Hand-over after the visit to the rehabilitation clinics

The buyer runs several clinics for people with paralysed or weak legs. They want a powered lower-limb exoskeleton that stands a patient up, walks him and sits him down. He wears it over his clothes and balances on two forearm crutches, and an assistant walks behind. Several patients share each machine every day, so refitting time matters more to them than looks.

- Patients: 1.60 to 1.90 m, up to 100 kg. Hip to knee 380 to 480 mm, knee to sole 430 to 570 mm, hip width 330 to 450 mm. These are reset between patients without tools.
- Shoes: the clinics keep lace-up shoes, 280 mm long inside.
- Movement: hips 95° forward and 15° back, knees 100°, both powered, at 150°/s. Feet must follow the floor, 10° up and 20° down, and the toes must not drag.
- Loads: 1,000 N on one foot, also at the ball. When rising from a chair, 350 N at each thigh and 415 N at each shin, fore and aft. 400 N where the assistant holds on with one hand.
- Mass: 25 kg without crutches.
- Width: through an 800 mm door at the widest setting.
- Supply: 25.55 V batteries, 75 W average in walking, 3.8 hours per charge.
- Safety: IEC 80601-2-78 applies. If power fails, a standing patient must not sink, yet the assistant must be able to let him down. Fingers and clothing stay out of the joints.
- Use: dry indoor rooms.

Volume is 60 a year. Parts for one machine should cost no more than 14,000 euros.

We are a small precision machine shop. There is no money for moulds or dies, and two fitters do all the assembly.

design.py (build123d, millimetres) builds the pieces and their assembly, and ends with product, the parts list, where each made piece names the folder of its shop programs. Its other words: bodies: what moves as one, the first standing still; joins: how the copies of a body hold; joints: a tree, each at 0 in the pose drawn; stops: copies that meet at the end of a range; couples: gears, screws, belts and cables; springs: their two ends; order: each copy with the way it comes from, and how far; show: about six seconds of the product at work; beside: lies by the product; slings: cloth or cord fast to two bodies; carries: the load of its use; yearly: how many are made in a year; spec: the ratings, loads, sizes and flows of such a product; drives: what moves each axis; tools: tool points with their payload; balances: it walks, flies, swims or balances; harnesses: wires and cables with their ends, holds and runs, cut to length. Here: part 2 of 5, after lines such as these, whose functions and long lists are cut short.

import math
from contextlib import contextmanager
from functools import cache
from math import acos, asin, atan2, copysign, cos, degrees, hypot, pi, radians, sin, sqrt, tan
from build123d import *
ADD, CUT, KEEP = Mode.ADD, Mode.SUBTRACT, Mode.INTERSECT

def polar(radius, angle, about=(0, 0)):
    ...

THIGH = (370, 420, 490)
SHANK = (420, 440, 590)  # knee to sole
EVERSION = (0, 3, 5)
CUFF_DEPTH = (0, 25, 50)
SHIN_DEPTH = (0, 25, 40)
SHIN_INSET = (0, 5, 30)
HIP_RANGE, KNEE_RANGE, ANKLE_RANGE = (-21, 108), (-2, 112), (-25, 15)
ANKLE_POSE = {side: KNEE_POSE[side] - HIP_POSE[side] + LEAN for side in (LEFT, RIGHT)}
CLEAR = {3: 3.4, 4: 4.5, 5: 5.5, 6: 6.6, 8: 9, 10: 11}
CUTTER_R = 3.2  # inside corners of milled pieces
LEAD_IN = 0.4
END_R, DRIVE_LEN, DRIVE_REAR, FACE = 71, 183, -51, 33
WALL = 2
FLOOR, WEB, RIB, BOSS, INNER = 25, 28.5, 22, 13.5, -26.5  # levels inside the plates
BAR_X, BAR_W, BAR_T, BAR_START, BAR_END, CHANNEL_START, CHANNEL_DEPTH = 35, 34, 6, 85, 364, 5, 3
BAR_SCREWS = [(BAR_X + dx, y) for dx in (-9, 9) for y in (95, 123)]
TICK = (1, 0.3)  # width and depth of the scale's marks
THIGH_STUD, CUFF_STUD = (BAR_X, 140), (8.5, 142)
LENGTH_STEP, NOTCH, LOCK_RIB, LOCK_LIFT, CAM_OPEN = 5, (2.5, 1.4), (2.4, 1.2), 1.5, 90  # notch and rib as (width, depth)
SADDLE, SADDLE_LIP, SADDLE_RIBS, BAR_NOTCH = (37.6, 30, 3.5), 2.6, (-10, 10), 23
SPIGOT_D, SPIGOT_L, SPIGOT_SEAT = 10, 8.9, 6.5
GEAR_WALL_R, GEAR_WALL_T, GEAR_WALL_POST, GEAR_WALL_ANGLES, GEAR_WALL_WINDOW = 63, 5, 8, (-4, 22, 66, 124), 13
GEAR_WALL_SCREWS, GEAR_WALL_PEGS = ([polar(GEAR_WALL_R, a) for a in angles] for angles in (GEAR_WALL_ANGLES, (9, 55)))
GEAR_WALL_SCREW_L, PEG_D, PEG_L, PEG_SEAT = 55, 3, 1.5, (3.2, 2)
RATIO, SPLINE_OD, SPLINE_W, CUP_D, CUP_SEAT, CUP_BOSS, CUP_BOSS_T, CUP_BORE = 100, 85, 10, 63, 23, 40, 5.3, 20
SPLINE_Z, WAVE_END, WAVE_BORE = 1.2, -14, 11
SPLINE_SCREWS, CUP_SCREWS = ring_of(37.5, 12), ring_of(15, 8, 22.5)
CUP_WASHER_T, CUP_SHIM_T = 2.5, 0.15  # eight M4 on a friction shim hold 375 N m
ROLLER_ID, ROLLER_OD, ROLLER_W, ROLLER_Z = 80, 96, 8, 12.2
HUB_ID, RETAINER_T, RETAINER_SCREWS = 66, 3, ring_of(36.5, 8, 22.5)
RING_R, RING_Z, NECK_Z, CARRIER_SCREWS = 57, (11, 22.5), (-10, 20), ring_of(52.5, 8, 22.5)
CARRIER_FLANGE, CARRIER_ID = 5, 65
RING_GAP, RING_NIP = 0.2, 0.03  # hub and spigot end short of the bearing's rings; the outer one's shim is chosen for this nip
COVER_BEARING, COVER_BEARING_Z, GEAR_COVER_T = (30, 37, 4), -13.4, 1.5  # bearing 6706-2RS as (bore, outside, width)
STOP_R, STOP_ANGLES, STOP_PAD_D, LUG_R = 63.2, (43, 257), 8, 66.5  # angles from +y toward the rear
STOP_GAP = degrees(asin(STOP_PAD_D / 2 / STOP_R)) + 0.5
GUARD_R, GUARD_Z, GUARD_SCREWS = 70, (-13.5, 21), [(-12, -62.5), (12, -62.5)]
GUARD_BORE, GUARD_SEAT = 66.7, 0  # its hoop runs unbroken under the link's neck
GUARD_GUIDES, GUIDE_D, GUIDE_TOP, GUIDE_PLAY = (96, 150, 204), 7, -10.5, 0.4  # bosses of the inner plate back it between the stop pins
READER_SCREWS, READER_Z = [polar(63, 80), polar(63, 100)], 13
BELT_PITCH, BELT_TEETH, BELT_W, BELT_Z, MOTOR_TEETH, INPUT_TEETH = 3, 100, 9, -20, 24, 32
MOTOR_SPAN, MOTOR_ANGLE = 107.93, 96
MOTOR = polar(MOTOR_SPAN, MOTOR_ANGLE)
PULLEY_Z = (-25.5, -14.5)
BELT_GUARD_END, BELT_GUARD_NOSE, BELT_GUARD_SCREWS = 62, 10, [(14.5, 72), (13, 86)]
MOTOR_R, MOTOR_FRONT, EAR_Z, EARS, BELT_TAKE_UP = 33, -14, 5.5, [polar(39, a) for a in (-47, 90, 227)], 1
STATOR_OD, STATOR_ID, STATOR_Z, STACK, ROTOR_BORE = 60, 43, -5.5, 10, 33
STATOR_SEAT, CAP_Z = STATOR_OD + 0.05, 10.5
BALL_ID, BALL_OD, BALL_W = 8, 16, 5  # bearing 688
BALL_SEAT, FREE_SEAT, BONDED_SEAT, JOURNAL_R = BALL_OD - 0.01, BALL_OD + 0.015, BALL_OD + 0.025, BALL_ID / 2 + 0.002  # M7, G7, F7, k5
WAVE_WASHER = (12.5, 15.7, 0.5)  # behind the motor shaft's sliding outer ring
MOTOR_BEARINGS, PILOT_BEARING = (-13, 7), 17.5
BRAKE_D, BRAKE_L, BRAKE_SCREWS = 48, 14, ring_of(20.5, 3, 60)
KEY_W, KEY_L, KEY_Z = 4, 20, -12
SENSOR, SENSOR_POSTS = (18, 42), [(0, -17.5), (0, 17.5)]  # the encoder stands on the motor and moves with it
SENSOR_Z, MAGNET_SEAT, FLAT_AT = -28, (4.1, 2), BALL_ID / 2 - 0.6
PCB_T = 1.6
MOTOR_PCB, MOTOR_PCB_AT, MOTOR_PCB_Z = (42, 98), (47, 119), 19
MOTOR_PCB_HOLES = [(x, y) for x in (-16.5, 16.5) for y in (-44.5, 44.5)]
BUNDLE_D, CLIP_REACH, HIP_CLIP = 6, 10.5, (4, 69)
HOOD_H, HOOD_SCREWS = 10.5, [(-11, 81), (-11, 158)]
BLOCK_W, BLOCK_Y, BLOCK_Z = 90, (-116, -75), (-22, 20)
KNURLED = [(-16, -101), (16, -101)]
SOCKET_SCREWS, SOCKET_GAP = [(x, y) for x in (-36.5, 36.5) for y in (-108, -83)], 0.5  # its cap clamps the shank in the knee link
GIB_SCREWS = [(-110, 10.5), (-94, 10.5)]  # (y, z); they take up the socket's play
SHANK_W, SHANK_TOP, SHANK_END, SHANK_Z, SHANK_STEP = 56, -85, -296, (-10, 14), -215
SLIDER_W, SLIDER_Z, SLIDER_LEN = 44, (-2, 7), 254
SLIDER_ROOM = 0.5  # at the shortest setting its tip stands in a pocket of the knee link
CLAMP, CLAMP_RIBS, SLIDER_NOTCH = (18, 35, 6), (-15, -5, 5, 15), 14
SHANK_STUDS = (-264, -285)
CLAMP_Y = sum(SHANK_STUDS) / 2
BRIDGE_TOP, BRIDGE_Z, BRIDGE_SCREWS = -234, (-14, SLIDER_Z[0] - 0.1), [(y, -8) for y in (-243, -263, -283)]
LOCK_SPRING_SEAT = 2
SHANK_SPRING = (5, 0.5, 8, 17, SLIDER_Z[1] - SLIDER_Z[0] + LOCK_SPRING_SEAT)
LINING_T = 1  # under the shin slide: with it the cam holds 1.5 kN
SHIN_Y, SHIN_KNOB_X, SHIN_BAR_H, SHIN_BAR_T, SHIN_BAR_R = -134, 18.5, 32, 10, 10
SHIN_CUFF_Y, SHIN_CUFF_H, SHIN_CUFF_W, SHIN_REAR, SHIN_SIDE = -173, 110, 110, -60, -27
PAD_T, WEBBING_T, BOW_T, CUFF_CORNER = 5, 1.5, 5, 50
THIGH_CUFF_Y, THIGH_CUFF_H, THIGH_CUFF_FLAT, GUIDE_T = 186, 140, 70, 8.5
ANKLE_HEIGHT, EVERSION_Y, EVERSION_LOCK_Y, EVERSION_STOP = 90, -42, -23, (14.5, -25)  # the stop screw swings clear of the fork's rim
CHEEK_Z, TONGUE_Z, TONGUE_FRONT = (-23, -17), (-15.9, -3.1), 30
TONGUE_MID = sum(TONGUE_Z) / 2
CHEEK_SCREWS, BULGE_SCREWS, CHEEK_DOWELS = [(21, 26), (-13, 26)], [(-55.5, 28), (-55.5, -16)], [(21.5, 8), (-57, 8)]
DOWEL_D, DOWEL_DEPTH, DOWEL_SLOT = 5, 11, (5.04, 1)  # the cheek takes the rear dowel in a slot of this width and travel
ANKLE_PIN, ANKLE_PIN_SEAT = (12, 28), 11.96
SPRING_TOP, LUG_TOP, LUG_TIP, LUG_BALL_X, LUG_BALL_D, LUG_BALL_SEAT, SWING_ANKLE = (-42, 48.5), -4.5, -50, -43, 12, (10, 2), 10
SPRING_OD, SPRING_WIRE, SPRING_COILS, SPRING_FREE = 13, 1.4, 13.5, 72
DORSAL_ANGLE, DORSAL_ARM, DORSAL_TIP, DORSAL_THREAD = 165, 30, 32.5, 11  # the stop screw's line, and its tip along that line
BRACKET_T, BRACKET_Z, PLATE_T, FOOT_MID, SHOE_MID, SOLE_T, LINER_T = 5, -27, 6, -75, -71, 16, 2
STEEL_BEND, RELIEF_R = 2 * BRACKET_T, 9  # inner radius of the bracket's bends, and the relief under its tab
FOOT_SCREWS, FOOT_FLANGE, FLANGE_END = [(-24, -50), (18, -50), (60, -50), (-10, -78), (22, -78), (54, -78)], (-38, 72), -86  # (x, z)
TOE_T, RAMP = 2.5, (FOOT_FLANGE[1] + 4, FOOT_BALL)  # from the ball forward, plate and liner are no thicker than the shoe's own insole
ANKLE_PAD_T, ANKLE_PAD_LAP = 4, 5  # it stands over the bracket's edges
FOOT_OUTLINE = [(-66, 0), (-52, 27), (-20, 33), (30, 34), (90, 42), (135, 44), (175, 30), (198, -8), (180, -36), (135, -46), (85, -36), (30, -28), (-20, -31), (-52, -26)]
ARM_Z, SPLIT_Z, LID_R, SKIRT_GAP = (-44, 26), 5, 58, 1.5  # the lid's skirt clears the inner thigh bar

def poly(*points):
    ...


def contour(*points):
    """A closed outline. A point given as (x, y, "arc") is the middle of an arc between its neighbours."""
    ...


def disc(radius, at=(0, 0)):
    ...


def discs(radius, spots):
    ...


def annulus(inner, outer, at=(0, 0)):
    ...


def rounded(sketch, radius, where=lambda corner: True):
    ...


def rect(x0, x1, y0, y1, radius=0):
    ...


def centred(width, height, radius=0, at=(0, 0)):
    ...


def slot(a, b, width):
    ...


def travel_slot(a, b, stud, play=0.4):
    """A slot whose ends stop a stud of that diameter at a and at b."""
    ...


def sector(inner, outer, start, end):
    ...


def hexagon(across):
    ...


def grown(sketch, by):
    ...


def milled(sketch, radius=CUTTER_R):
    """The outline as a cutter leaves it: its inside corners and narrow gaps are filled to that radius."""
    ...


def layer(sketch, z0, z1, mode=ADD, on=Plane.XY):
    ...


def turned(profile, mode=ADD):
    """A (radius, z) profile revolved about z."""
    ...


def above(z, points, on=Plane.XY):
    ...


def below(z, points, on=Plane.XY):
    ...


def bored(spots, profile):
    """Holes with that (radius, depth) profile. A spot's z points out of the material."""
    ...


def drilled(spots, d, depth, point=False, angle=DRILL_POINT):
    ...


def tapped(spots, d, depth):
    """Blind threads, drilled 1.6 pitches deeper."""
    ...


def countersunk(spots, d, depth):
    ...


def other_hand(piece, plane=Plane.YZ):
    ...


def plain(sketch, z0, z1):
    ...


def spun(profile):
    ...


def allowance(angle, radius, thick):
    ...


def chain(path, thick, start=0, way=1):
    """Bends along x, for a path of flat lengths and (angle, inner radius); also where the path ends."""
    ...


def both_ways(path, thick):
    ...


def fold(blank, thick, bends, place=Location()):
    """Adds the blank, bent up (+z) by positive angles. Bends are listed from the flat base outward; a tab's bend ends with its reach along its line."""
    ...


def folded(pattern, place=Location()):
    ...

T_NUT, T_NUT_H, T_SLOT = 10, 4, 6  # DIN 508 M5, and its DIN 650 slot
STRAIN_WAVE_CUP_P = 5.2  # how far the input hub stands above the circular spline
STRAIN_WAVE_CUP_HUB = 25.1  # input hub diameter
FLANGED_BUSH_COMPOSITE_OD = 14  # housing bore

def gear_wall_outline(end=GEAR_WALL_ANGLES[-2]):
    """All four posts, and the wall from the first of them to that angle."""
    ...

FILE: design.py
@cache
def make_gear_wall():
    """Leads the side moment from the output bearing into both plates. Belt and reader pass through its windows; turned over, it serves the other hand."""
    with BuildPart() as wall:
        layer(milled(gear_wall_outline(), GEAR_WALL_POST), INNER, BOSS)
        layer(milled(gear_wall_outline(GEAR_WALL_ANGLES[-1]), GEAR_WALL_POST), INNER + GEAR_WALL_WINDOW, BOSS - GEAR_WALL_WINDOW)
        layer(disc(GUARD_BORE - GUIDE_PLAY), INNER, BOSS, KEEP)
        layer(discs(PEG_D / 2, GEAR_WALL_PEGS), INNER - PEG_L, BOSS + PEG_L)
        drilled(above(BOSS, GEAR_WALL_SCREWS), CLEAR[4], BOSS - INNER)
    return wall.part


@cache
def make_guard_ring():
    """Turns with the output and closes the slot between the plates."""
    with BuildPart() as guard:
        layer(annulus(GUARD_R - WALL, GUARD_R), *GUARD_Z)
        layer(annulus(GUARD_BORE, GUARD_R), GUARD_Z[0], RING_Z[0] - 0.5)
        layer(sector(RING_R, END_R, 249.5, 290.5), GUARD_SEAT, GUARD_Z[1], CUT)
        layer(sector(RING_R + 1.5, GUARD_R - 1, 251, 289), NECK_Z[0], GUARD_SEAT)
        layer(sector(RING_R, GUARD_BORE - 1, 264, 276), GUARD_Z[0], GUARD_SEAT - 3, CUT)
        drilled(below(GUARD_Z[0], GUARD_SCREWS), 7.2, NECK_Z[0] - GUARD_Z[0])
        countersunk(below(NECK_Z[0], GUARD_SCREWS), 3, GUARD_SEAT - NECK_Z[0])
    return guard.part


@cache
def make_cable_hood_a():
    x, top = HIP_CLIP[0], -FACE - HOOD_H
    with BuildPart() as hood:
        layer(rect(-17, x + 10, LID_R + 2, 177, 5), top, -FACE)
        chamfer(hood.faces().sort_by(Axis.Z)[0].edges(), 1.2)
        layer(rect(x - 8, x + 8, LID_R - 5, 175, 3) + rect(-14, x, LID_R + 4.5, 77) + rect(-15, x, 91, 151), top + 1.8, -FACE, CUT)
        countersunk(below(top, HOOD_SCREWS), 3, HOOD_H)
    return hood.part


@cache
def make_cable_hood_b():
    return other_hand(make_cable_hood_a())


NECK_ROOT = [(-25, -68.7), polar(RING_R + 0.5, 250), (0, -RING_R - 0.5, "arc"), polar(RING_R + 0.5, 290), (25, -68.7)]


def output_ring(travel, neck):
    """The ring round the output bearing, its neck along -y. Its lugs meet the stop pins just outside the travel (angles as for the pins)."""
    rear, front = travel[0] - STOP_ANGLES[0] - STOP_GAP, STOP_ANGLES[1] - travel[1] - STOP_GAP
    layer(milled(disc(RING_R) + sector(RING_R - 5, LUG_R, 270 - rear, 270 + front) + contour(*NECK_ROOT)), RING_Z[0], NECK_Z[1])
    layer(disc(RING_R), *RING_Z)
    layer(neck, *NECK_Z)
    layer(disc(GUARD_R + 0.3), NECK_Z[0], GUARD_SEAT, CUT)
    layer(disc(ROLLER_OD / 2), RING_Z[0], ROLLER_Z + ROLLER_W, CUT)  # 96 H7 for the crossed-roller bearing
    layer(disc(ROLLER_OD / 2 - 3), *RING_Z, CUT)
    drilled(below(RING_Z[0], CARRIER_SCREWS), 4, 12)
    tapped(below(GUARD_SEAT, GUARD_SCREWS), 3, 7.5)


CARRIER_OUTSIDE = [(47, -2), (47, CARRIER_FLANGE), (RING_R, CARRIER_FLANGE), (RING_R, RING_Z[0]), (ROLLER_OD / 2 - 0.01, RING_Z[0]), (ROLLER_OD / 2 - 0.01, ROLLER_Z - RING_GAP)]
CARRIER_INSIDE = [(SPLINE_OD / 2, -2), (SPLINE_OD / 2, SPLINE_Z), (CARRIER_ID / 2, SPLINE_Z), (CARRIER_ID / 2, 8.2), (44.5, 8.2), (44.5, ROLLER_Z - RING_GAP)]


@cache
def make_spline_carrier():
    """Centres the circular spline (85 H7) and clamps the output bearing's outer ring."""
    with BuildPart() as carrier:
        turned(CARRIER_OUTSIDE + CARRIER_INSIDE[::-1])
        drilled(below(SPLINE_Z, SPLINE_SCREWS), 4, 10)
        drilled(below(CARRIER_FLANGE, CARRIER_SCREWS), CLEAR[4], 10)
    return carrier.part


GEAR_FACE = SPLINE_Z - SPLINE_W
COVER_SEAT_R, COVER_LIP_R, COVER_LIP_Z = COVER_BEARING[1] / 2 + 0.01, 17.6, (COVER_BEARING_Z - 1.1, COVER_BEARING_Z - 0.3)  # 37 G7; the lip keeps the sliding ring in
GEAR_COVER_OUTSIDE = [(21.5, COVER_LIP_Z[0]), (21.5, GEAR_FACE - 2.5), (33.5, GEAR_FACE - 2.5), (33.5, GEAR_FACE - GEAR_COVER_T), (44.5, GEAR_FACE - GEAR_COVER_T), (44.5, GEAR_FACE + 3)]
GEAR_COVER_INSIDE = [*((COVER_LIP_R, z) for z in COVER_LIP_Z), (COVER_SEAT_R, COVER_LIP_Z[1]), (COVER_SEAT_R, GEAR_FACE - 1), (32.3, GEAR_FACE - 1),
                     (32.3, GEAR_FACE), (SPLINE_OD / 2 + 0.01, GEAR_FACE), (SPLINE_OD / 2 + 0.01, GEAR_FACE + 3)]


@cache
def make_gear_cover():
    """Centred on the circular spline and set on sealant, it carries the input shaft's sealed bearing and keeps the gear's grease from the belt."""
    with BuildPart() as cover:
        turned(GEAR_COVER_OUTSIDE + GEAR_COVER_INSIDE[::-1])
        drilled(above(GEAR_FACE, SPLINE_SCREWS), CLEAR[4], GEAR_COVER_T)
    return cover.part


SLEEVE_BORE, SLEEVE_R, SLEEVE_END = STRAIN_WAVE_CUP_HUB + 0.025, COVER_BEARING[0] / 2 + 0.002, WAVE_END + STRAIN_WAVE_CUP_P + 0.3  # 30 k5
SEAL_SLEEVE = [(SLEEVE_R, WAVE_END), (SLEEVE_R, COVER_BEARING_Z + COVER_BEARING[2]), (15.8, COVER_BEARING_Z + COVER_BEARING[2]), (15.8, SLEEVE_END)]


@cache
def make_seal_sleeve():
    """Bonded over the hub's set screws, it is the journal of the gear cover's bearing."""
    return spun([(SLEEVE_BORE / 2, WAVE_END), *SEAL_SLEEVE, (SLEEVE_BORE / 2, SLEEVE_END)])


def retainer_blank():
    return annulus(CUP_D / 2 + 0.6, ROLLER_ID / 2 + 3)


@cache
def make_bearing_retainer():
    with BuildPart() as ring:
        layer(retainer_blank(), 0, RETAINER_T)
        countersunk(above(RETAINER_T, RETAINER_SCREWS), 3, RETAINER_T)
    return ring.part


def cup_washer_blank():
    return annulus(CUP_BORE / 2 + 0.2, CUP_BOSS / 2) - discs(CLEAR[4] / 2, CUP_SCREWS)


@cache
def make_cup_washer():
    return plain(cup_washer_blank(), 0, CUP_WASHER_T)


@cache
def make_cup_shim():
    return plain(cup_washer_blank(), 0, CUP_SHIM_T)


@cache
def make_roller_inner_ring():
    return plain(annulus(ROLLER_ID / 2, 43.7), ROLLER_Z, ROLLER_Z + ROLLER_W)


@cache
def make_roller_outer_ring():
    return plain(annulus(43.8, ROLLER_OD / 2), ROLLER_Z, ROLLER_Z + ROLLER_W)


def keyed_bore():
    return disc(WAVE_BORE / 2 + 0.015) + rect(-KEY_W / 2, KEY_W / 2, 0, WAVE_BORE / 2 + 1.8)


def flatted_bore():
    return disc(BALL_ID / 2 + 0.015) - rect(-5, 5, FLAT_AT, 5)


INPUT_SHAFT = [(WAVE_BORE / 2, PULLEY_Z[0]), (WAVE_BORE / 2, SPLINE_Z), (7, SPLINE_Z), (7, 4), (5, 4), (5, PILOT_BEARING), (JOURNAL_R, PILOT_BEARING), (JOURNAL_R, PILOT_BEARING + BALL_W)]
MOTOR_SHAFT = [(JOURNAL_R, PULLEY_Z[0]), (JOURNAL_R, MOTOR_BEARINGS[0] + BALL_W), (5, MOTOR_BEARINGS[0] + BALL_W), (5, STATOR_Z - 2), (17.5, STATOR_Z - 2), (17.5, STATOR_Z - 1),
               (ROTOR_BORE / 2 - 0.015, STATOR_Z - 1), (ROTOR_BORE / 2 - 0.015, 4), (5, 4), (5, MOTOR_BEARINGS[1]), (JOURNAL_R, MOTOR_BEARINGS[1]), (JOURNAL_R, 21)]
MOTOR_FLATS = [PULLEY_Z, (BOSS, 21)]
KEYWAY_DEPTH = 2.5


def shaft_body(profile):
    (r0, z0), *middle, (r1, z1) = profile
    turned([(0, z0), (r0 - LEAD_IN, z0), (r0, z0 + LEAD_IN), *middle, (r1, z1 - LEAD_IN), (r1 - LEAD_IN, z1), (0, z1)])


def key_outline():
    return slot((0, KEY_Z - (KEY_L - KEY_W) / 2), (0, KEY_Z + (KEY_L - KEY_W) / 2), KEY_W)


@cache
def make_input_shaft():
    with BuildPart() as shaft:
        shaft_body(INPUT_SHAFT)
        layer(key_outline(), -WAVE_BORE, KEYWAY_DEPTH - WAVE_BORE / 2, CUT, Plane.XZ)  # DIN 6885, 4 x 4
    return shaft.part


@cache
def make_motor_shaft():
    with BuildPart() as shaft:
        shaft_body(MOTOR_SHAFT)
        for span in MOTOR_FLATS:
            layer(rect(-5, 5, FLAT_AT, 5), *span, CUT)
        drilled(below(PULLEY_Z[0], [(0, 0)]), *MAGNET_SEAT)  # seat of the encoder's magnet
    return shaft.part


def pitch_radius(teeth):
    return teeth * BELT_PITCH / 2 / pi


BELT_SLANT = degrees(asin((pitch_radius(INPUT_TEETH) - pitch_radius(MOTOR_TEETH)) / MOTOR_SPAN))
BELT_RUN = MOTOR_SPAN * cos(radians(BELT_SLANT))
BELT_LAND, BELT_BACK = 0.38, 0.8


def pulley(teeth, bore):
    r = pitch_radius(teeth) - BELT_LAND
    flank = [(r, -1.15), (r - 1.28, -0.6), (r - 1.28, 0.6), (r, 1.15)]
    layer(poly(*(polar(radius, 360 * (k + s / BELT_PITCH) / teeth) for k in range(teeth) for radius, s in flank)), *PULLEY_Z)
    for z in (PULLEY_Z[0], PULLEY_Z[1] - 0.8):
        layer(disc(r + 2.2), z, z + 0.8)
    layer(bore, PULLEY_Z[0], WAVE_END, CUT)


@cache
def make_input_pulley():
    with BuildPart() as wheel:
        layer(disc(10), PULLEY_Z[1], WAVE_END)
        pulley(INPUT_TEETH, keyed_bore())
    return wheel.part


@cache
def make_motor_pulley():
    with BuildPart() as wheel:
        pulley(MOTOR_TEETH, flatted_bore())
    return wheel.part


@cache
def make_timing_belt():
    """From the input pulley along x to the motor's. The teeth are drawn on the two free runs."""
    def loop(out):
        big, small, far = pitch_radius(INPUT_TEETH) + out, pitch_radius(MOTOR_TEETH) + out, (MOTOR_SPAN, 0)
        side = 90 - BELT_SLANT
        return contour(polar(big, -side), polar(small, -side, far), (*polar(small, 0, far), "arc"), polar(small, side, far), polar(big, side), (-big, 0, "arc"))

    teeth = []
    for side in (1, -1):
        run = Pos(*polar(pitch_radius(INPUT_TEETH) - BELT_LAND, side * (90 - BELT_SLANT))) * Rot(0, 0, -side * BELT_SLANT)
        teeth += [run * poly((x - 1.1, side * 0.1), (x - 0.4, -side * 1.15), (x + 0.4, -side * 1.15), (x + 1.1, side * 0.1)) for x in range(9, int(BELT_RUN) - 6, BELT_PITCH)]
    return plain(loop(BELT_BACK) - loop(-BELT_LAND) + teeth, BELT_Z - BELT_W / 2, BELT_Z + BELT_W / 2)


@cache
def make_belt_guard_a():
    """Keeps the leads off the belt."""
    def shroud(r):
        flare, end = r + MOTOR_SPAN * sin(radians(BELT_SLANT)), MOTOR_SPAN + BELT_GUARD_NOSE
        return Rot(0, 0, MOTOR_ANGLE) * contour((0, -flare), (end, -r), (end + r, 0, "arc"), (end, r), (0, flare))

    with BuildPart() as guard:
        layer(shroud(16.8) & rect(-50, 50, BELT_GUARD_END, DRIVE_LEN), INNER, MOTOR_FRONT - 0.4)
        layer(slot(*BELT_GUARD_SCREWS, 9.5), INNER, INNER + WALL)
        layer(shroud(15.3), INNER, MOTOR_FRONT, CUT)
        layer(centred(16, 12, at=(MOTOR[0] + 12, MOTOR[1] + SENSOR_POSTS[1][1])), INNER + 1.5, MOTOR_FRONT, CUT)  # the encoder's lead
        drilled(above(INNER + WALL, BELT_GUARD_SCREWS), CLEAR[3], WALL)
    return guard.part


@cache
def make_belt_guard_b():
    return other_hand(make_belt_guard_a())


def motor_flange():
    """The slots in its ears set the belt's tension."""
    slots = [slot((x, y - BELT_TAKE_UP), (x, y + BELT_TAKE_UP), 4.8) for x, y in EARS]
    return milled(disc(MOTOR_R) + [slot((0, 0), ear, 11) for ear in EARS], 5.5) - slots


@cache
def make_motor_cup():
    hub = MOTOR_BEARINGS[0] + BALL_W
    with BuildPart() as cup:
        layer(disc(MOTOR_R), MOTOR_FRONT, CAP_Z)
        layer(motor_flange(), EAR_Z, CAP_Z)
        layer(disc(STATOR_SEAT / 2), STATOR_Z, CAP_Z, CUT)  # the stator is bonded here
        layer(disc(STATOR_OD / 2 - 1), hub, STATOR_Z, CUT)
        layer(disc(STATOR_OD / 2 - 1) - milled(disc(10.5) + slot(*SENSOR_POSTS, 6.5)), MOTOR_FRONT + 2, STATOR_Z, CUT)
        layer(disc(BALL_SEAT / 2), MOTOR_BEARINGS[0], STATOR_Z, CUT)
        layer(disc(6.5) + [slot((x, -5), (x, 5), 8) for x in (-24, 24)], MOTOR_FRONT, STATOR_Z, CUT)  # shaft and leads
        drilled(below(MOTOR_FRONT, SENSOR_POSTS), 3, hub - MOTOR_FRONT)
    return cup.part


@cache
def make_motor_cap():
    """The brake's steel counter face. The motor's three screws clamp its ears; its spigot only centres it."""
    floor = MOTOR_BEARINGS[1] + BALL_W + WAVE_WASHER[2]
    with BuildPart() as cap:
        layer(motor_flange(), CAP_Z, BOSS)
        layer(annulus(STATOR_OD / 2 - 1.5, STATOR_SEAT / 2 + 0.04), CAP_Z - 1.5, CAP_Z)
        layer(disc(10.5), MOTOR_BEARINGS[1], CAP_Z)
        layer(disc(FREE_SEAT / 2), MOTOR_BEARINGS[1], floor, CUT)
        layer(disc(6.2), floor, BOSS, CUT)
        drilled(above(BOSS, BRAKE_SCREWS), 3, BOSS - CAP_Z)
    return cap.part


@cache
def make_motor_stator():
    top, rim = STATOR_Z + STACK, STATOR_OD / 2 - 2
    with BuildPart() as stator:
        turned([(STATOR_ID / 2, STATOR_Z), (22.8, STATOR_Z), (23.5, STATOR_Z - 4.5), (rim - 0.7, STATOR_Z - 4.5), (rim, STATOR_Z), (STATOR_OD / 2, STATOR_Z),
                (STATOR_OD / 2, top), (rim, top), (rim - 0.7, top + 4.5), (23.5, top + 4.5), (22.8, top), (STATOR_ID / 2, top)])
        layer(Sketch() + [Rot(0, 0, 20 * k) * rect(20, 22.7, -0.6, 0.6) for k in range(18)], STATOR_Z, top, CUT)
        layer(annulus(21.9, 27.5), STATOR_Z - 5.7, STATOR_Z - 4.5)  # board with the Hall sensors and the leads
    return stator.part


@cache
def make_motor_rotor():
    gaps = [Rot(0, 0, 18 * k) * rect(18.5, 22, -0.25, 0.25) for k in range(20)]
    return plain(annulus(ROTOR_BORE / 2, STATOR_ID / 2 - 0.6) - gaps, STATOR_Z - 1, STATOR_Z + STACK + 1)


@cache
def make_brake_body():
    with BuildPart() as body:
        turned([(18, BOSS), (BRAKE_D / 2, BOSS), (BRAKE_D / 2, BOSS + BRAKE_L), (7.5, BOSS + BRAKE_L), (7.5, BOSS + 2.2), (18, BOSS + 2.2)])
        bored(above(BOSS + BRAKE_L, BRAKE_SCREWS), [(3, 0), (3, 7), (1.6, 7), (1.6, BRAKE_L), (0, BRAKE_L)])
    return body.part


@cache
def make_brake_disc():
    with BuildPart() as rotor:
        layer(disc(17.5), BOSS + 0.1, BOSS + 2.1)
        layer(disc(7), BOSS + 0.1, BOSS + 7)
        layer(flatted_bore(), BOSS, BOSS + 7, CUT)
    return rotor.part


@cache
def make_encoder_magnet():
    return plain(disc(2), 0, 2)


@cache
def make_motor_encoder():
    with BuildPart() as module:
        layer(centred(*SENSOR, 3) - discs(1.6, SENSOR_POSTS), -PCB_T, 0)
        layer(centred(5, 4.4), 0, 1.2)
        layer(Sketch() + [centred(2, 4, at=(6, y)) for _, y in SENSOR_POSTS], 0, 1.5)
    return module.part


@cache
def make_joint_scale():
    return plain(sector(RING_R, RING_R + 1.5, -88, 88), READER_Z, READER_Z + 8)


@cache
def make_joint_reader():
    with BuildPart() as reader:
        layer(sector(RING_R + 1.85, 67.2, 75, 105), READER_Z, FLOOR)
        drilled(below(READER_Z, READER_SCREWS), 3.2, 15)
    return reader.part


def motor_board_outline():
    """Pierced for the thigh stud's sleeve at both ends alike, so that it serves both hands."""
    x, y = THIGH_STUD[0] - MOTOR_PCB_AT[0], THIGH_STUD[1] - MOTOR_PCB_AT[1]
    return centred(*MOTOR_PCB, 2) - discs(4.6, [(x, y), (x, -y)])


@cache
def make_motor_board():
    return plain(motor_board_outline() - discs(1.6, MOTOR_PCB_HOLES), 0, PCB_T)


def thigh_ticks():
    """One for each step of thigh length, read at the hip drive's end."""
    return [((BAR_X + side * 14, y), (BAR_X + side * 16, y)) for k, y in enumerate(range(THIGH[0] - DRIVE_LEN, THIGH[2] - DRIVE_LEN + 1, LENGTH_STEP)) for side in [(-1) ** k]]


def notches(x, length, travel, ribs):
    """The lines across a bar where a lock's ribs stand at some step of its travel."""
    first, last = travel[0] + ribs[0], travel[1] + ribs[-1]
    return [((x - length / 2, y), (x + length / 2, y)) for k in range(round((last - first) / LENGTH_STEP) + 1) for y in [first + k * LENGTH_STEP]]


def lock_ribs(length, rows):
    return Sketch() + [slot((0.5 - length / 2, y), (length / 2 - 0.5, y), LOCK_RIB[0]) for y in rows]


BAR_TRAVEL = (THIGH[0] - THIGH_STUD[1], THIGH[2] - THIGH_STUD[1])
BAR_NOTCHES = notches(BAR_X, BAR_NOTCH, BAR_TRAVEL, SADDLE_RIBS)


@cache
def make_thigh_bar():
    """Screwed to the knee drive; it slides in the hip drive's channel."""
    with BuildPart() as bar:
        layer(rect(BAR_X - BAR_W / 2 + 0.05, BAR_X + BAR_W / 2 - 0.05, BAR_START, BAR_END, 4), 0, BAR_T)
        layer(travel_slot(*((BAR_X, y) for y in BAR_TRAVEL), SPIGOT_D), 0, BAR_T, CUT)
        layer(Sketch() + [slot(a, b, NOTCH[0]) for a, b in BAR_NOTCHES], BAR_T - NOTCH[1], BAR_T, CUT)
        layer(Sketch() + [slot(a, b, TICK[0]) for a, b in thigh_ticks()], BAR_T - TICK[1], BAR_T, CUT)
        countersunk(above(BAR_T, BAR_SCREWS), 4, BAR_T)
    return bar.part


def saddle(bore):
    """Straddles a thigh bar. Its ribs take the wearer's weight, and its spigot passes it to the hip drive's plate."""
    wide, long, thick = SADDLE
    with BuildPart() as shoe:
        layer(centred(wide, long, 1.5), -SADDLE_LIP, thick)
        layer(centred(BAR_W + 0.3, long), -SADDLE_LIP, 0, CUT)
        layer(lock_ribs(BAR_NOTCH, SADDLE_RIBS), -LOCK_RIB[1], 0)
        layer(disc(SPIGOT_D / 2 - 0.02), -SPIGOT_L, 0)
        drilled(above(thick, [(0, 0)]), bore, thick + SPIGOT_L)
    return shoe.part


@cache
def make_outer_saddle():
    return saddle(6.2)


@cache
def make_inner_saddle():
    """Tapped M6 for the cam's stud."""
    return saddle(6)


# ======== Shank, ankle and foot, drawn for the right leg

KNEE_TRAVEL = (180 - KNEE_RANGE[1], 180 - KNEE_RANGE[0])
ANKLE_Y = [ANKLE_HEIGHT - length for length in SHANK]
ANKLE_TOP = 32.5
DORSAL_LINE = Rot(0, 0, DORSAL_ANGLE) * Pos(DORSAL_ARM, 0, TONGUE_MID) * Rot(-90, 0, 0)  # z runs out along the stop screw
DORSAL_MOUTH = DORSAL_TIP + 1 + DORSAL_THREAD


def block_outline():
    return rect(-BLOCK_W / 2, BLOCK_W / 2, *BLOCK_Y, 4)


@cache
def make_right_knee_link():
    with BuildPart() as link:
        output_ring(KNEE_TRAVEL, milled(contour(*NECK_ROOT, (25, -80), (-25, -80)) + block_outline(), 4.3))
        layer(rect(-SHANK_W / 2, SHANK_W / 2, BLOCK_Y[0] - 10, SHANK_TOP, 6.5), NECK_Z[0], SHANK_Z[1], CUT)
        layer(rect(-SLIDER_W / 2 - SLIDER_ROOM, SLIDER_W / 2 + SLIDER_ROOM, *BLOCK_Y, 6.5), NECK_Z[0], SLIDER_Z[1] + SLIDER_ROOM, CUT)
        drilled(above(BLOCK_Z[1], KNURLED), CLEAR[6], 10)
        tapped(below(NECK_Z[0], SOCKET_SCREWS), 6, 14.6)
        drilled(above(BLOCK_W / 2, GIB_SCREWS, Plane.YZ), 5, (BLOCK_W - SHANK_W) / 2)
    return link.part

@cache
def make_socket_cap():
    """Its two lands press on the shank's flanks, so the socket takes the side moment on its whole length."""
    face = SHANK_Z[0] - SOCKET_GAP
    with BuildPart() as cap:
        layer(block_outline(), BLOCK_Z[0], face)
        layer(rect(0.5 - SHANK_W / 2, SHANK_W / 2 - 0.5, BLOCK_Y[0], SHANK_TOP - 3), face, SHANK_Z[0])
        layer(rect(-SLIDER_W / 2, SLIDER_W / 2, BLOCK_Y[0] - 10, BLOCK_Y[1] - 3, 5.5), BLOCK_Z[0] + 6, SHANK_Z[0], CUT)
        countersunk(below(BLOCK_Z[0], SOCKET_SCREWS), 6, face - BLOCK_Z[0])
    return cap.part


@cache
def make_left_knee_link():
    return other_hand(make_right_knee_link())


@cache
def make_shank_channel():
    outline = rect(0.03 - SHANK_W / 2, SHANK_W / 2 - 0.03, SHANK_END, SHANK_TOP)
    with BuildPart() as channel:
        layer(rounded(outline, 7, lambda v: v.Y > SHANK_STEP), *SHANK_Z)
        layer(outline & rect(-50, 50, SHANK_END, SHANK_STEP), SHANK_Z[0] - 10, SHANK_Z[0])
        layer(centred(SLIDER_W, 700), -30, SLIDER_Z[1], CUT)
        layer(slot((0, SHANK_STEP - 10), (0, SHANK_STUDS[0] + 7), 3.4), 0, SHANK_Z[1], CUT)
        drilled(above(SHANK_Z[1], [(0, y) for y in SHANK_STUDS]), 5.2, 10)
        drilled(above(SHANK_Z[1], KNURLED), 6, 10)
        drilled(above(SHANK_Z[1], [(0, SHIN_Y), (SHIN_KNOB_X, SHIN_Y), (-SHIN_KNOB_X, SHIN_Y)]), 5, 10)
        drilled(below(SLIDER_Z[1], [(0, CLAMP_Y)]), SHANK_SPRING[0] + 0.2, LOCK_SPRING_SEAT, point=True)
        countersunk(above(SHANK_W / 2, BRIDGE_SCREWS, Plane.YZ) + below(-SHANK_W / 2, BRIDGE_SCREWS, Plane.YZ), 5, 10)
    return channel.part


BRIDGE_THREAD = 9


@cache
def make_shank_bridge():
    """Closes the channel round the slider, and holds the clamp plate against the wearer's weight."""
    with BuildPart() as bridge:
        layer(rect(-SLIDER_W / 2, SLIDER_W / 2, SHANK_END, BRIDGE_TOP), *BRIDGE_Z)
        layer(centred(*CLAMP[:2], CUTTER_R, (0, CLAMP_Y)), SLIDER_Z[0] - CLAMP[2] - LOCK_LIFT, BRIDGE_Z[1], CUT)
        tapped(above(SLIDER_W / 2, BRIDGE_SCREWS, Plane.YZ) + below(-SLIDER_W / 2, BRIDGE_SCREWS, Plane.YZ), 5, BRIDGE_THREAD)
    return bridge.part


@cache
def make_clamp_plate():
    wide, long, thick = CLAMP
    with BuildPart() as plate:
        layer(centred(wide - 0.1, long - 0.1, CUTTER_R), -thick, 0)
        layer(lock_ribs(SLIDER_NOTCH, CLAMP_RIBS), 0, LOCK_RIB[1])
        drilled(above(0, [(0, y - CLAMP_Y) for y in SHANK_STUDS]), 5, thick)
    return plate.part


def ankle_outline(rear):
    return contour((SHANK_W / 2, 4), (SHANK_W / 2, ANKLE_TOP), *rear, polar(25, 255), (*polar(25, 295), "arc"), polar(25, 340))


def ankle_housing():
    """The bulge behind the shank holds the spring and the stop screw."""
    front, top = -SHANK_W / 2 - 0.5, SPRING_TOP[1] + 4
    mouth = [tuple((DORSAL_LINE * Pos(x, 0, DORSAL_MOUTH)).position)[:2] for x in (12, -10)]
    return milled(ankle_outline([(front, ANKLE_TOP), (front, top), (-51, top), (-60, 39, "arc"), (-63, 22), (-63, -21), *mouth]), 2.1)


SLIDER_NOTCHES = notches(0, SLIDER_NOTCH, (CLAMP_Y - ANKLE_Y[0], CLAMP_Y - ANKLE_Y[2]), CLAMP_RIBS)
ANKLE_TICKS = [(polar(19, a), polar(23.5, a)) for a in range(305, 346, 10)]


@cache
def make_right_shank_slider():
    with BuildPart() as slider:
        layer(milled(rect(0.04 - SLIDER_W / 2, SLIDER_W / 2 - 0.04, 0, SLIDER_LEN, 6) + ankle_housing(), 2.1), *SLIDER_Z)
        layer(ankle_outline([(-SHANK_W / 2, ANKLE_TOP), (-46, 16), (-42, -10)]), SLIDER_Z[1], SHANK_Z[1])
        layer(travel_slot((0, SHANK_STUDS[1] - ANKLE_Y[0]), (0, SHANK_STUDS[0] - ANKLE_Y[2]), 5), *SLIDER_Z, CUT)
        layer(Sketch() + [slot(a, b, NOTCH[0]) for a, b in SLIDER_NOTCHES], SLIDER_Z[0], SLIDER_Z[0] + NOTCH[1], CUT)
        layer(Sketch() + [slot(a, b, TICK[0]) for a, b in ANKLE_TICKS], SHANK_Z[1] - TICK[1], SHANK_Z[1], CUT)
        drilled(below(SLIDER_Z[0], [(0, 0)]), FLANGED_BUSH_COMPOSITE_OD, 8)  # 14 H7 for the bush
        tapped(below(SLIDER_Z[0], CHEEK_SCREWS), 5, 10.5)
        drilled(below(SLIDER_Z[0], BULGE_SCREWS), 5, 10)
        drilled(below(SLIDER_Z[0], CHEEK_DOWELS), DOWEL_D, 7, point=True)
    return slider.part


@cache
def make_left_shank_slider():
    return other_hand(make_right_shank_slider())


def ball_centre(angle=0):
    """In the fork, with the ankle at that angle."""
    return (Rot(0, 0, angle) * Pos(LUG_BALL_X, LUG_TOP + sqrt(LUG_BALL_D**2 - LUG_BALL_SEAT[0] ** 2) / 2)).position


def on_dorsal_line(across, along, turn=0):
    return tuple((Rot(0, 0, turn) * DORSAL_LINE * Pos(across, 0, along)).position)[:2]


@cache
def make_right_ankle_cheek():
    """Closes the ankle's fork. One wall of its pocket is the plantar stop; the shaft above it guides the spring."""
    (x, top), half, sweep = SPRING_TOP, SPRING_OD / 2, 1.5 - LUG_TIP
    with BuildPart() as cheek:
        swing = Rot(0, 0, ANKLE_RANGE[0]) * rect(-sweep, 0, -sweep, LUG_TOP) & disc(sweep)
        swing -= poly(*(on_dorsal_line(across, along) for across, along in ((-30, DORSAL_TIP + 1), (30, DORSAL_TIP + 1), (30, 70), (-30, 70))))
        shaft = poly((x - half - 1.5, 0), (x + half + 3, 0), (x + half + 3, 18), (x + half + 0.6, top), (x - half - 0.6, top))
        shaft += slot((x - half + 0.8, top - 2.2), (x + half - 0.8, top - 2.2), 4.4)
        room = disc(15.5) + swing + rect(-30, 50, -40, -2)
        layer(ankle_housing(), *CHEEK_Z)
        layer(milled(ankle_housing() - room - shaft, 2.1), CHEEK_Z[1], SLIDER_Z[0])
        drilled(below(CHEEK_Z[0], [(0, 0)]), FLANGED_BUSH_COMPOSITE_OD, 6)  # 14 H7 for the bush
        countersunk(below(CHEEK_Z[0], CHEEK_SCREWS + BULGE_SCREWS), 5, 25)
        drilled(above(SLIDER_Z[0], CHEEK_DOWELS[:1]), DOWEL_D, DOWEL_DEPTH, point=True)  # the front dowel locates it, the rear one only clocks it
        layer(Pos(*CHEEK_DOWELS[1]) * slot((-DOWEL_SLOT[1] / 2, 0), (DOWEL_SLOT[1] / 2, 0), DOWEL_SLOT[0]), SLIDER_Z[0] - DOWEL_DEPTH, SLIDER_Z[0], CUT)
        drilled([DORSAL_LINE * Pos(0, 0, DORSAL_MOUTH)], 8, DORSAL_THREAD)
    return cheek.part


@cache
def make_left_ankle_cheek():
    return other_hand(make_right_ankle_cheek())


TONGUE_THREADS = [(EVERSION_Y, 8, 14), (EVERSION_LOCK_Y, 5, 9.5)]


@cache
def make_ankle_tongue():
    """Its lug carries the spring's ball above and meets the dorsal stop below."""
    low, stop_face = EVERSION_Y - 9, [on_dorsal_line(across, DORSAL_TIP, -ANKLE_RANGE[1]) for across in (7.5, -8)]
    with BuildPart() as tongue:
        body = poly((11, LUG_TOP), (LUG_TIP, LUG_TOP), *stop_face, (-16, -30), (6, low), (TONGUE_FRONT, low), (TONGUE_FRONT, -17), (11, -17))
        layer(milled(disc(12.5) + rounded(body, 8, lambda v: 0 < v.X < 8)) - disc(ANKLE_PIN_SEAT / 2), *TONGUE_Z)
        drilled(above(TONGUE_Z[1], [EVERSION_STOP]), 6, TONGUE_Z[1] - TONGUE_Z[0])
        drilled(below(-LUG_TOP, [(LUG_BALL_X, TONGUE_MID)], Plane.XZ), *LUG_BALL_SEAT, point=True)
        for y, d, depth in TONGUE_THREADS:
            tapped(above(TONGUE_FRONT, [(y, TONGUE_MID)], Plane.YZ), d, depth)
    return tongue.part


def spring_ends(side):
    ball, top = ball_centre(ANKLE_POSE[side]), Vector(*SPRING_TOP)
    along = (top - ball).normalized()
    return ball + along * sqrt(LUG_BALL_D**2 - (SPRING_OD - 2 * SPRING_WIRE) ** 2) / 2, top - along * abs(along.X / along.Y) * SPRING_OD / 2


def ankle_spring(side):
    foot, head = spring_ends(side)
    return SPRING_OD, SPRING_WIRE, SPRING_COILS, SPRING_FREE, round((head - foot).length, 2)


BRACKET_TAB = (EVERSION_Y - 10, -10)
BRACKET_PLACE, BEND_END = Pos(0, 0, BRACKET_Z - BRACKET_T), BRACKET_Z - BRACKET_T - STEEL_BEND
BRACKET_BACK = [(-12, BRACKET_TAB[1]), (FOOT_FLANGE[0], -46)]
FLANGE_EDGE = [(FOOT_FLANGE[0], -60), (-18, FLANGE_END), (62, FLANGE_END), (FOOT_FLANGE[1], -70)]


def foot_bracket_pattern():
    """Side plate, a tab in front for the eversion setting, and a flange from the heel to mid-foot, which the side plate's low end stiffens."""
    t, r, (heel, toe), (under, top) = BRACKET_T, STEEL_BEND, FOOT_FLANGE, BRACKET_TAB
    zone, front, low = allowance(90, r, t), TONGUE_FRONT - r, r - ANKLE_HEIGHT
    tab, flange = front + zone - BRACKET_Z - r + 2, [(x, low - zone + z - BEND_END) for x, z in FLANGE_EDGE]
    relief = [(front - 1, under - 2 * RELIEF_R), (front - 1 - RELIEF_R, under - RELIEF_R, "arc"), (front - 1, under)]
    blank = contour(*flange, (toe, relief[0][1]), *relief, (tab, under), (tab, top), *BRACKET_BACK)
    blank = rounded(blank, 6, lambda v: abs(v.X - relief[0][0]) > 0.1)
    return blank, t, [((0, low - zone / 2), -90, -90, r), ((front + zone / 2, (under + top) / 2), 0, 90, r, (top - under) / 2 + 1)]


EVERSION_ARM = EVERSION_LOCK_Y - EVERSION_Y
BRACKET_HOLES = [(EVERSION_Y, TONGUE_MID, 8.1), (EVERSION_LOCK_Y, TONGUE_MID + EVERSION_ARM * radians(EVERSION[2]) / 2, 6.7)]  # the lock screw's play is the range


@cache
def make_right_foot_bracket():
    with BuildPart() as bracket:
        fold(*foot_bracket_pattern(), BRACKET_PLACE)
        for y, z, d in BRACKET_HOLES:
            drilled(above(TONGUE_FRONT + BRACKET_T, [(y, z)], Plane.YZ), d, BRACKET_T)
        countersunk(below(ANKLE_HEIGHT, FOOT_SCREWS, Plane.XZ), 4, BRACKET_T)
    return bracket.part


@cache
def make_left_foot_bracket():
    return other_hand(make_right_foot_bracket())


def foot_outline(margin=0):
    edge = Edge.make_spline([Vector(*p) for p in FOOT_OUTLINE], periodic=True)
    points = [edge @ (k / 48) + (edge % (k / 48)).cross(Vector(0, 0, -margin)) for k in range(48)]
    return contour(*((p.X, p.Y, "arc") if k % 2 else (p.X, p.Y) for k, p in enumerate(points)))


PLATE_HOLES = [(x, z - FOOT_MID) for x, z in FOOT_SCREWS]
RAMP_RUN, RAMP_DROP = RAMP[1] - RAMP[0], PLATE_T - TOE_T
LINER_SLOPE, LINER_BEND = degrees(atan2(RAMP_DROP + BRACKET_T, RAMP_RUN)), 20


@cache
def make_left_footplate():
    with BuildPart() as plate:
        layer(foot_outline() - discs(2, PLATE_HOLES), 0, PLATE_T)
        layer(poly((RAMP[0], PLATE_T), (RAMP[1], TOE_T), (250, TOE_T), (250, PLATE_T)), -60, 60, CUT, Plane.XZ)
    return plate.part


@cache
def make_right_footplate():
    return other_hand(make_left_footplate())


@cache
def make_left_insole():
    """A heel wedge: it fills the footplate up to the top of the bracket's flange, and runs out under the ball of the foot."""
    top, tip = PLATE_T + BRACKET_T, RAMP[1] - RAMP_RUN / BRACKET_T
    room = poly(*((x, z - FOOT_MID) for x, z in FLANGE_EDGE), (FOOT_FLANGE[1], 60), (FOOT_FLANGE[0], 60))
    with BuildPart() as insole:
        layer(foot_outline() & rect(-100, tip, -60, 60) - grown(room, 0.5), TOE_T, top)
        layer(poly((-100, PLATE_T), (RAMP[0], PLATE_T), (RAMP[1], TOE_T), (RAMP[0], top), (-100, top)), -60, 60, KEEP, Plane.XZ)
    return insole.part


@cache
def make_right_insole():
    return other_hand(make_left_insole())


def foot_liner_pattern():
    """Covers insole, flange, screws and the plate's toe."""
    crest, hollow = (radius * tan(radians(LINER_SLOPE / 2)) for radius in (LINER_BEND, LINER_BEND + LINER_T))
    bends, _ = chain([RAMP[0] - crest, (-LINER_SLOPE, LINER_BEND), hypot(RAMP_RUN, RAMP_DROP + BRACKET_T) - crest - hollow, (LINER_SLOPE, LINER_BEND)], LINER_T)
    return foot_outline() - rect(FOOT_FLANGE[0] - 30, FOOT_FLANGE[1] + 1, BEND_END - FOOT_MID, 60, 3), LINER_T, bends


@cache
def make_left_foot_liner():
    return folded(foot_liner_pattern())


@cache
def make_right_foot_liner():
    return other_hand(make_left_foot_liner())


def ankle_pad_pattern():
    """Lines the bracket's side plate and the bend beside the heel."""
    lap, low, radius, (heel, toe), (under, top) = ANKLE_PAD_LAP, STEEL_BEND - ANKLE_HEIGHT, STEEL_BEND - ANKLE_PAD_T, FOOT_FLANGE, BRACKET_TAB
    zone, front = allowance(80, radius, ANKLE_PAD_T), TONGUE_FRONT + BRACKET_T
    corners = [(heel - lap, low - zone - 1), (toe, low - zone - 1), (toe, under - 2 * RELIEF_R + lap), (front, under - RELIEF_R), (front, top + lap), *((x - lap, y + lap) for x, y in BRACKET_BACK)]
    return rounded(poly(*corners), 8, lambda v: v.Y > low), ANKLE_PAD_T, [((0, low - zone / 2), -90, -80, radius)]


@cache
def make_right_ankle_pad():
    return folded(ankle_pad_pattern())


@cache
def make_left_ankle_pad():
    return other_hand(make_right_ankle_pad())


SHOE_ROWS = [(-77, -16, 12, 60), (-66, -33, 32, 66), (-42, -42, 49, 70), (0, -42, 51, 76), (45, -41, 51, 80), (90, -47, 52, 58), (135, -56, 54, 43), (175, -50, 41, 34), (198, -37, 22, 28), (207, -21, 3, 20)]


@cache
def make_left_shoe_upper():
    def last(wall):
        sections = []
        for k, (x, y0, y1, high) in enumerate(SHOE_ROWS):
            x += wall * ((k == 0) - (k == len(SHOE_ROWS) - 1))
            y, half, top = (y0 + y1) / 2, (y1 - y0) / 2 - wall, high - wall
            arch = [Vector(x, y + half * u, top * v) for u, v in ((-1, -0.2), (-0.97, 0.5), (-0.7, 0.87), (0, 1), (0.7, 0.87), (0.97, 0.5), (1, -0.2))]
            sections.append(Wire([Edge.make_spline(arch, parameters=list(range(7))), Edge.make_line(arch[-1], arch[0])]))
        return Solid.make_loft(sections)

    with BuildPart() as upper:
        add(last(0))
        layer(centred(600, 300), -30, 0, CUT)
        add(last(3), mode=CUT)
        layer(contour((-90, 58), (-58, 54), (-15, 41, "arc"), (38, 44), (42, 100), (-90, 100)), -80, 80, CUT, Plane.XZ)
    return upper.part


@cache
def make_right_shoe_upper():
    return other_hand(make_left_shoe_upper(), Plane.XZ)


@cache
def make_shoe_sole():
    with BuildPart() as sole:
        layer(foot_outline(14), 0, SOLE_T)
        layer(foot_outline(16) - foot_outline(12.5), SOLE_T / 2 - 1, SOLE_T / 2 + 1, CUT)
    return sole.part


# ======== Cuffs


def band(path, thick, height, corner=3):
    """A strip that is bent alike to both sides of its middle."""
    bends, end = both_ways(path, thick)
    return centred(2 * end, height, corner), thick, bends


THIGH_CUFF_Z = -FACE - GUIDE_T - BOW_T
THIGH_BELLY, THIGH_SIDE, BOW_H = 80, 16, 44
SHIN_BACK, SHIN_HEEL, SHIN_FLANK = 15, 40, 22
SHIN_MID = SHIN_SIDE - SHIN_CUFF_W / 2
SHIN_BOW_Y, SHIN_BOW_H = -166, 96
SHIN_BOW_HOLES = [(side * SHIN_KNOB_X / 2, SHIN_Y - SHIN_BOW_Y) for side in (-1, 1)]
THIGH_ROWS, SHIN_ROWS = (THIGH_CUFF_Y - 33, THIGH_CUFF_Y + 37), (SHIN_CUFF_Y - 26, SHIN_CUFF_Y + 32)
# each bow ends in splayed flats, to which the straps are screwed; the shin's cradles a calf of up to 135 across
THIGH_SPLAY, SHIN_SPLAY, ANCHOR_L, KINK_R = 22, 45, 22, WEBBING_T
STRAP_SCREW, STRAP_SCREW_HEAD = (5, 6), (14, 1.2)
THIGH_PAD_X, BOW_TAIL, BOW_STEP = THIGH_CUFF_FLAT / 2 + CUFF_CORNER, 58, (30, 84)  # behind the thigh the bow steps up, clear of the shin's fittings
LADDER_W, LADDER_T, LADDER_TOOTH, LADDER_TAIL, BUCKLE_TURN, BUCKLE_LAP = 22, 1.6, (3, 1.2), 70, 30, 55
KEEPER_W, KEEPER_AT = 15, 52
RIVET_D, RIVET_HEAD, RIVET_EDGE = 4, 10, 13
SHIN_FRONT = SHIN_CUFF_W - 2 * CUFF_CORNER


def taut(bow_radius, splay, centre, radius):
    """Heading and length of a strap from the end of its bow to where it meets the pad's arc; the centre is taken from that of the bow's arc."""
    span = Vector(*centre) - Vector(*polar(ANCHOR_L, splay, polar(bow_radius + BOW_T - KINK_R, splay - 90)))
    return degrees(atan2(span.Y, span.X) - asin((radius - KINK_R) / span.length)), sqrt(span.length**2 - (radius - KINK_R) ** 2)


def anchor(centre, radius, heading):
    """The middle of a bow's end flat, on its outer face: x runs along the strap, z toward the leg."""
    return Pos(centre[0], 0, centre[1] + BOW_T) * Rot(0, -heading, 0) * Pos(ANCHOR_L / 2, 0, -radius - BOW_T)


THIGH_TAUT = taut(THIGH_BELLY, THIGH_SPLAY, (0, 0), THIGH_BELLY)
SHIN_TAUT = taut(SHIN_HEEL, SHIN_SPLAY, (SHIN_FRONT / 2 - SHIN_BACK, SHIN_FLANK), CUFF_CORNER)
THIGH_ANCHOR = anchor((THIGH_PAD_X - THIGH_BELLY, CUFF_CORNER + THIGH_SIDE), THIGH_BELLY, 90 + THIGH_SPLAY)
THIGH_ANCHORS = [Pos(0, y - CUFF_STUD[1]) * THIGH_ANCHOR for y in THIGH_ROWS]
SHIN_ANCHORS = [[Pos(0, y - SHIN_BOW_Y) * Rot(0, 0, turn) * anchor((SHIN_BACK, SHIN_HEEL), SHIN_HEEL, SHIN_SPLAY) for y in SHIN_ROWS] for turn in (0, 180)]
LADDER_R = CUFF_CORNER + WEBBING_T + LADDER_T
THIGH_KINK = degrees(acos(CUFF_CORNER / LADDER_R))
# flat and radius under a ladder's tail, how far short of the outer side it leaves the corner, its kink there, and the way on to its hole
LADDERS = {"Thigh": (THIGH_SIDE, THIGH_BELLY, THIGH_KINK, THIGH_KINK, 9), "Shin": (SHIN_FRONT, CUFF_CORNER, SHIN_TAUT[0] - 90, 0, RIVET_EDGE)}
LADDER_SCREWS = [(LADDERS["Thigh"][-1] - THIGH_CUFF_FLAT / 2 - LADDER_R * sin(radians(THIGH_KINK)), y - CUFF_STUD[1]) for y in THIGH_ROWS]


def thigh_pad_pattern():
    blank, thick, bends = band([THIGH_CUFF_FLAT / 2, (90, CUFF_CORNER - PAD_T), THIGH_SIDE, (82, THIGH_BELLY - PAD_T), 4], PAD_T, THIGH_CUFF_H)
    return blank - centred(CUFF_DEPTH[2] + 16, 24, 3, (0, CUFF_STUD[1] - THIGH_CUFF_Y)), thick, bends


def thigh_cushion_pattern():
    """Covers the pad's window for the slot nut."""
    return band([THIGH_CUFF_FLAT / 2, (20, CUFF_CORNER - 2 * PAD_T), 3.5], PAD_T, 50)


def thigh_bow_pattern():
    """An upright arm at its front takes the two ladders, the flat at its rear end the two straps."""
    bends, end = chain([THIGH_CUFF_FLAT / 2, (90, CUFF_CORNER), THIGH_SIDE, (THIGH_SPLAY, THIGH_BELLY), ANCHOR_L], BOW_T)
    (low, high), half, flat, arm = BOW_STEP, BOW_H / 2, THIGH_CUFF_FLAT / 2, ANCHOR_L - BOW_TAIL
    behind, foot, top = flat + allowance(90, CUFF_CORNER, BOW_T), LADDER_SCREWS[0][1] - STRAP_SCREW_HEAD[0] / 2, LADDER_SCREWS[1][1] + LADDER_W / 2
    lower = [(-BOW_TAIL, -half), (flat, -half), (behind, low), (behind + THIGH_SIDE, low), (end - ANCHOR_L + 6, foot), (end, foot)]
    upper = [(end, top), (end - ANCHOR_L, top), (behind + THIGH_SIDE, high), (behind, high), (flat, half), (arm, half), (arm, top), (-BOW_TAIL, top)]
    return rounded(poly(*lower, *upper), 4, lambda v: not 0 < v.X < end - 1) - centred(CUFF_DEPTH[2] + T_NUT, T_SLOT, 0.4), BOW_T, bends


def anchored_strap(width, splay, run, path):
    """From its screw over the end of the bow, taut to the pad, and on along that path."""
    bends, end = chain([ANCHOR_L / 2, (run[0] - splay, KINK_R), run[1], *path], WEBBING_T)
    return rect(-ANCHOR_L / 2 - 2, end, -width / 2, width / 2) - disc(STRAP_SCREW[0] / 2 + 0.1), WEBBING_T, bends


def thigh_strap_pattern():
    """Round the inside of the thigh to the buckle that it carries."""
    path = [(90 - THIGH_TAUT[0], THIGH_BELLY), 2 * (THIGH_PAD_X - THIGH_BELLY), (90, THIGH_BELLY), THIGH_SIDE, (BUCKLE_LAP, CUFF_CORNER), 2]
    return anchored_strap(50, THIGH_SPLAY, THIGH_TAUT, path)


def shin_pad_pattern():
    blank, thick, bends = band([SHIN_BACK, (90, SHIN_HEEL - PAD_T), SHIN_FLANK, (78, CUFF_CORNER - PAD_T), 3.5], PAD_T, SHIN_CUFF_H)
    return blank - Pos(0, SHIN_BOW_Y - SHIN_CUFF_Y) * discs(4, SHIN_BOW_HOLES), thick, bends


def shin_tongue_pattern():
    """Pads the shin bone under the cuff's opening."""
    return band([SHIN_CUFF_W / 2 - CUFF_CORNER, (35, CUFF_CORNER - 2 * PAD_T), 3.5], PAD_T, SHIN_CUFF_H)


def shin_bow_pattern():
    return band([SHIN_BACK, (SHIN_SPLAY, SHIN_HEEL), ANCHOR_L], BOW_T, SHIN_BOW_H, 6)


def shin_strap_pattern():
    """From the bow's inner end round the shin to the buckle that it carries."""
    return anchored_strap(30, SHIN_SPLAY, SHIN_TAUT, [(180 - SHIN_TAUT[0], CUFF_CORNER), SHIN_FRONT, (BUCKLE_LAP, CUFF_CORNER), 2])


def buckle_strap_pattern():
    """From the bow's outer end to the buckle's ladder, which is sewn and riveted to it."""
    blank, thick, bends = anchored_strap(25, SHIN_SPLAY, SHIN_TAUT, [])
    return blank - disc(RIVET_D / 2, (blank.bounding_box().max.X - RIVET_EDGE, 0)), thick, bends


def strap_keeper_pattern():
    """Bridges a ladder's tail."""
    return band([LADDER_W / 2 + 1, (90, WEBBING_T), WEBBING_T + 0.1], WEBBING_T, KEEPER_W, 0)


@cache
def make_thigh_pad():
    return folded(thigh_pad_pattern())


@cache
def make_right_thigh_bow():
    with BuildPart() as bow:
        fold(*thigh_bow_pattern())
        drilled(below(0, LADDER_SCREWS) + [spot * Rot(180, 0, 0) for spot in THIGH_ANCHORS], STRAP_SCREW[0], BOW_T)
    return bow.part


@cache
def make_left_thigh_bow():
    return other_hand(make_right_thigh_bow())


@cache
def make_thigh_cushion():
    return folded(thigh_cushion_pattern())


@cache
def make_shin_tongue():
    return folded(shin_tongue_pattern())


def slide_lining_blank():
    return centred(SHANK_W - 1, SHIN_BAR_H - 1, 2) - discs(3, [(k * SHIN_KNOB_X, 0) for k in (-1, 0, 1)])


@cache
def make_slide_lining():
    return plain(slide_lining_blank(), 0, LINING_T)


@cache
def make_thigh_strap():
    return folded(thigh_strap_pattern())


@cache
def make_shin_pad():
    return folded(shin_pad_pattern())


@cache
def make_shin_bow():
    with BuildPart() as bow:
        fold(*shin_bow_pattern())
        drilled(below(0, SHIN_BOW_HOLES), 5, BOW_T)
        drilled([spot * Rot(180, 0, 0) for end in SHIN_ANCHORS for spot in end], STRAP_SCREW[0], BOW_T)
    return bow.part


@cache
def make_shin_strap():
    return folded(shin_strap_pattern())


@cache
def make_buckle_strap():
    return folded(buckle_strap_pattern())


@cache
def make_strap_keeper():
    return folded(strap_keeper_pattern())


@cache
def make_strap_screw():
    (d, length), (head, high) = STRAP_SCREW, STRAP_SCREW_HEAD
    with BuildPart() as screw:
        turned([(0, -length), (d / 2, -length), (d / 2, 0), (head / 2, 0), (head / 2, high / 2), (head / 3, high), (0, high)])
        layer(hexagon(3), -1.5, high, CUT)
    return screw.part


@cache
def make_strap_rivet():
    """Its end is rolled over behind the strap"""
    with BuildPart() as rivet:
        layer(disc(RIVET_HEAD / 2), 0, 1.6)
        fillet(rivet.faces().sort_by(Axis.Z)[-1].edges(), 1.2)
        layer(disc(RIVET_D / 2), -LADDER_T - WEBBING_T - 1, 0)
    return rivet.part


# shin slide: x runs rearward, y inward from its outer face
SLIDE_FACE, SLIDE_REAR = SHANK_Z[1] + LINING_T + SHIN_BAR_T, BOW_T + SHIN_BAR_T - SHIN_REAR
DEPTH_SLOT = (SHIN_DEPTH[1] - SHIN_DEPTH[2] - SHIN_KNOB_X, SHIN_DEPTH[1])
INSET_SLOT = [SLIDE_FACE - SHIN_MID + end * SHIN_KNOB_X / 2 + inset - SHIN_INSET[1] for end, inset in zip((-1, 1), SHIN_INSET[::2])]
SHIN_TICKS = [((x, SHIN_BAR_T / 2 - 1.5), (x, SHIN_BAR_T / 2 + 1.5)) for x in range(SHIN_DEPTH[1] - SHIN_DEPTH[2], SHIN_DEPTH[1] + 1, LENGTH_STEP)]


def shin_slide_slots():
    return Plane.XZ * travel_slot(*((x, 0) for x in DEPTH_SLOT), 5), Plane.YZ.offset(SLIDE_REAR) * travel_slot(*((y, 0) for y in INSET_SLOT), 5)
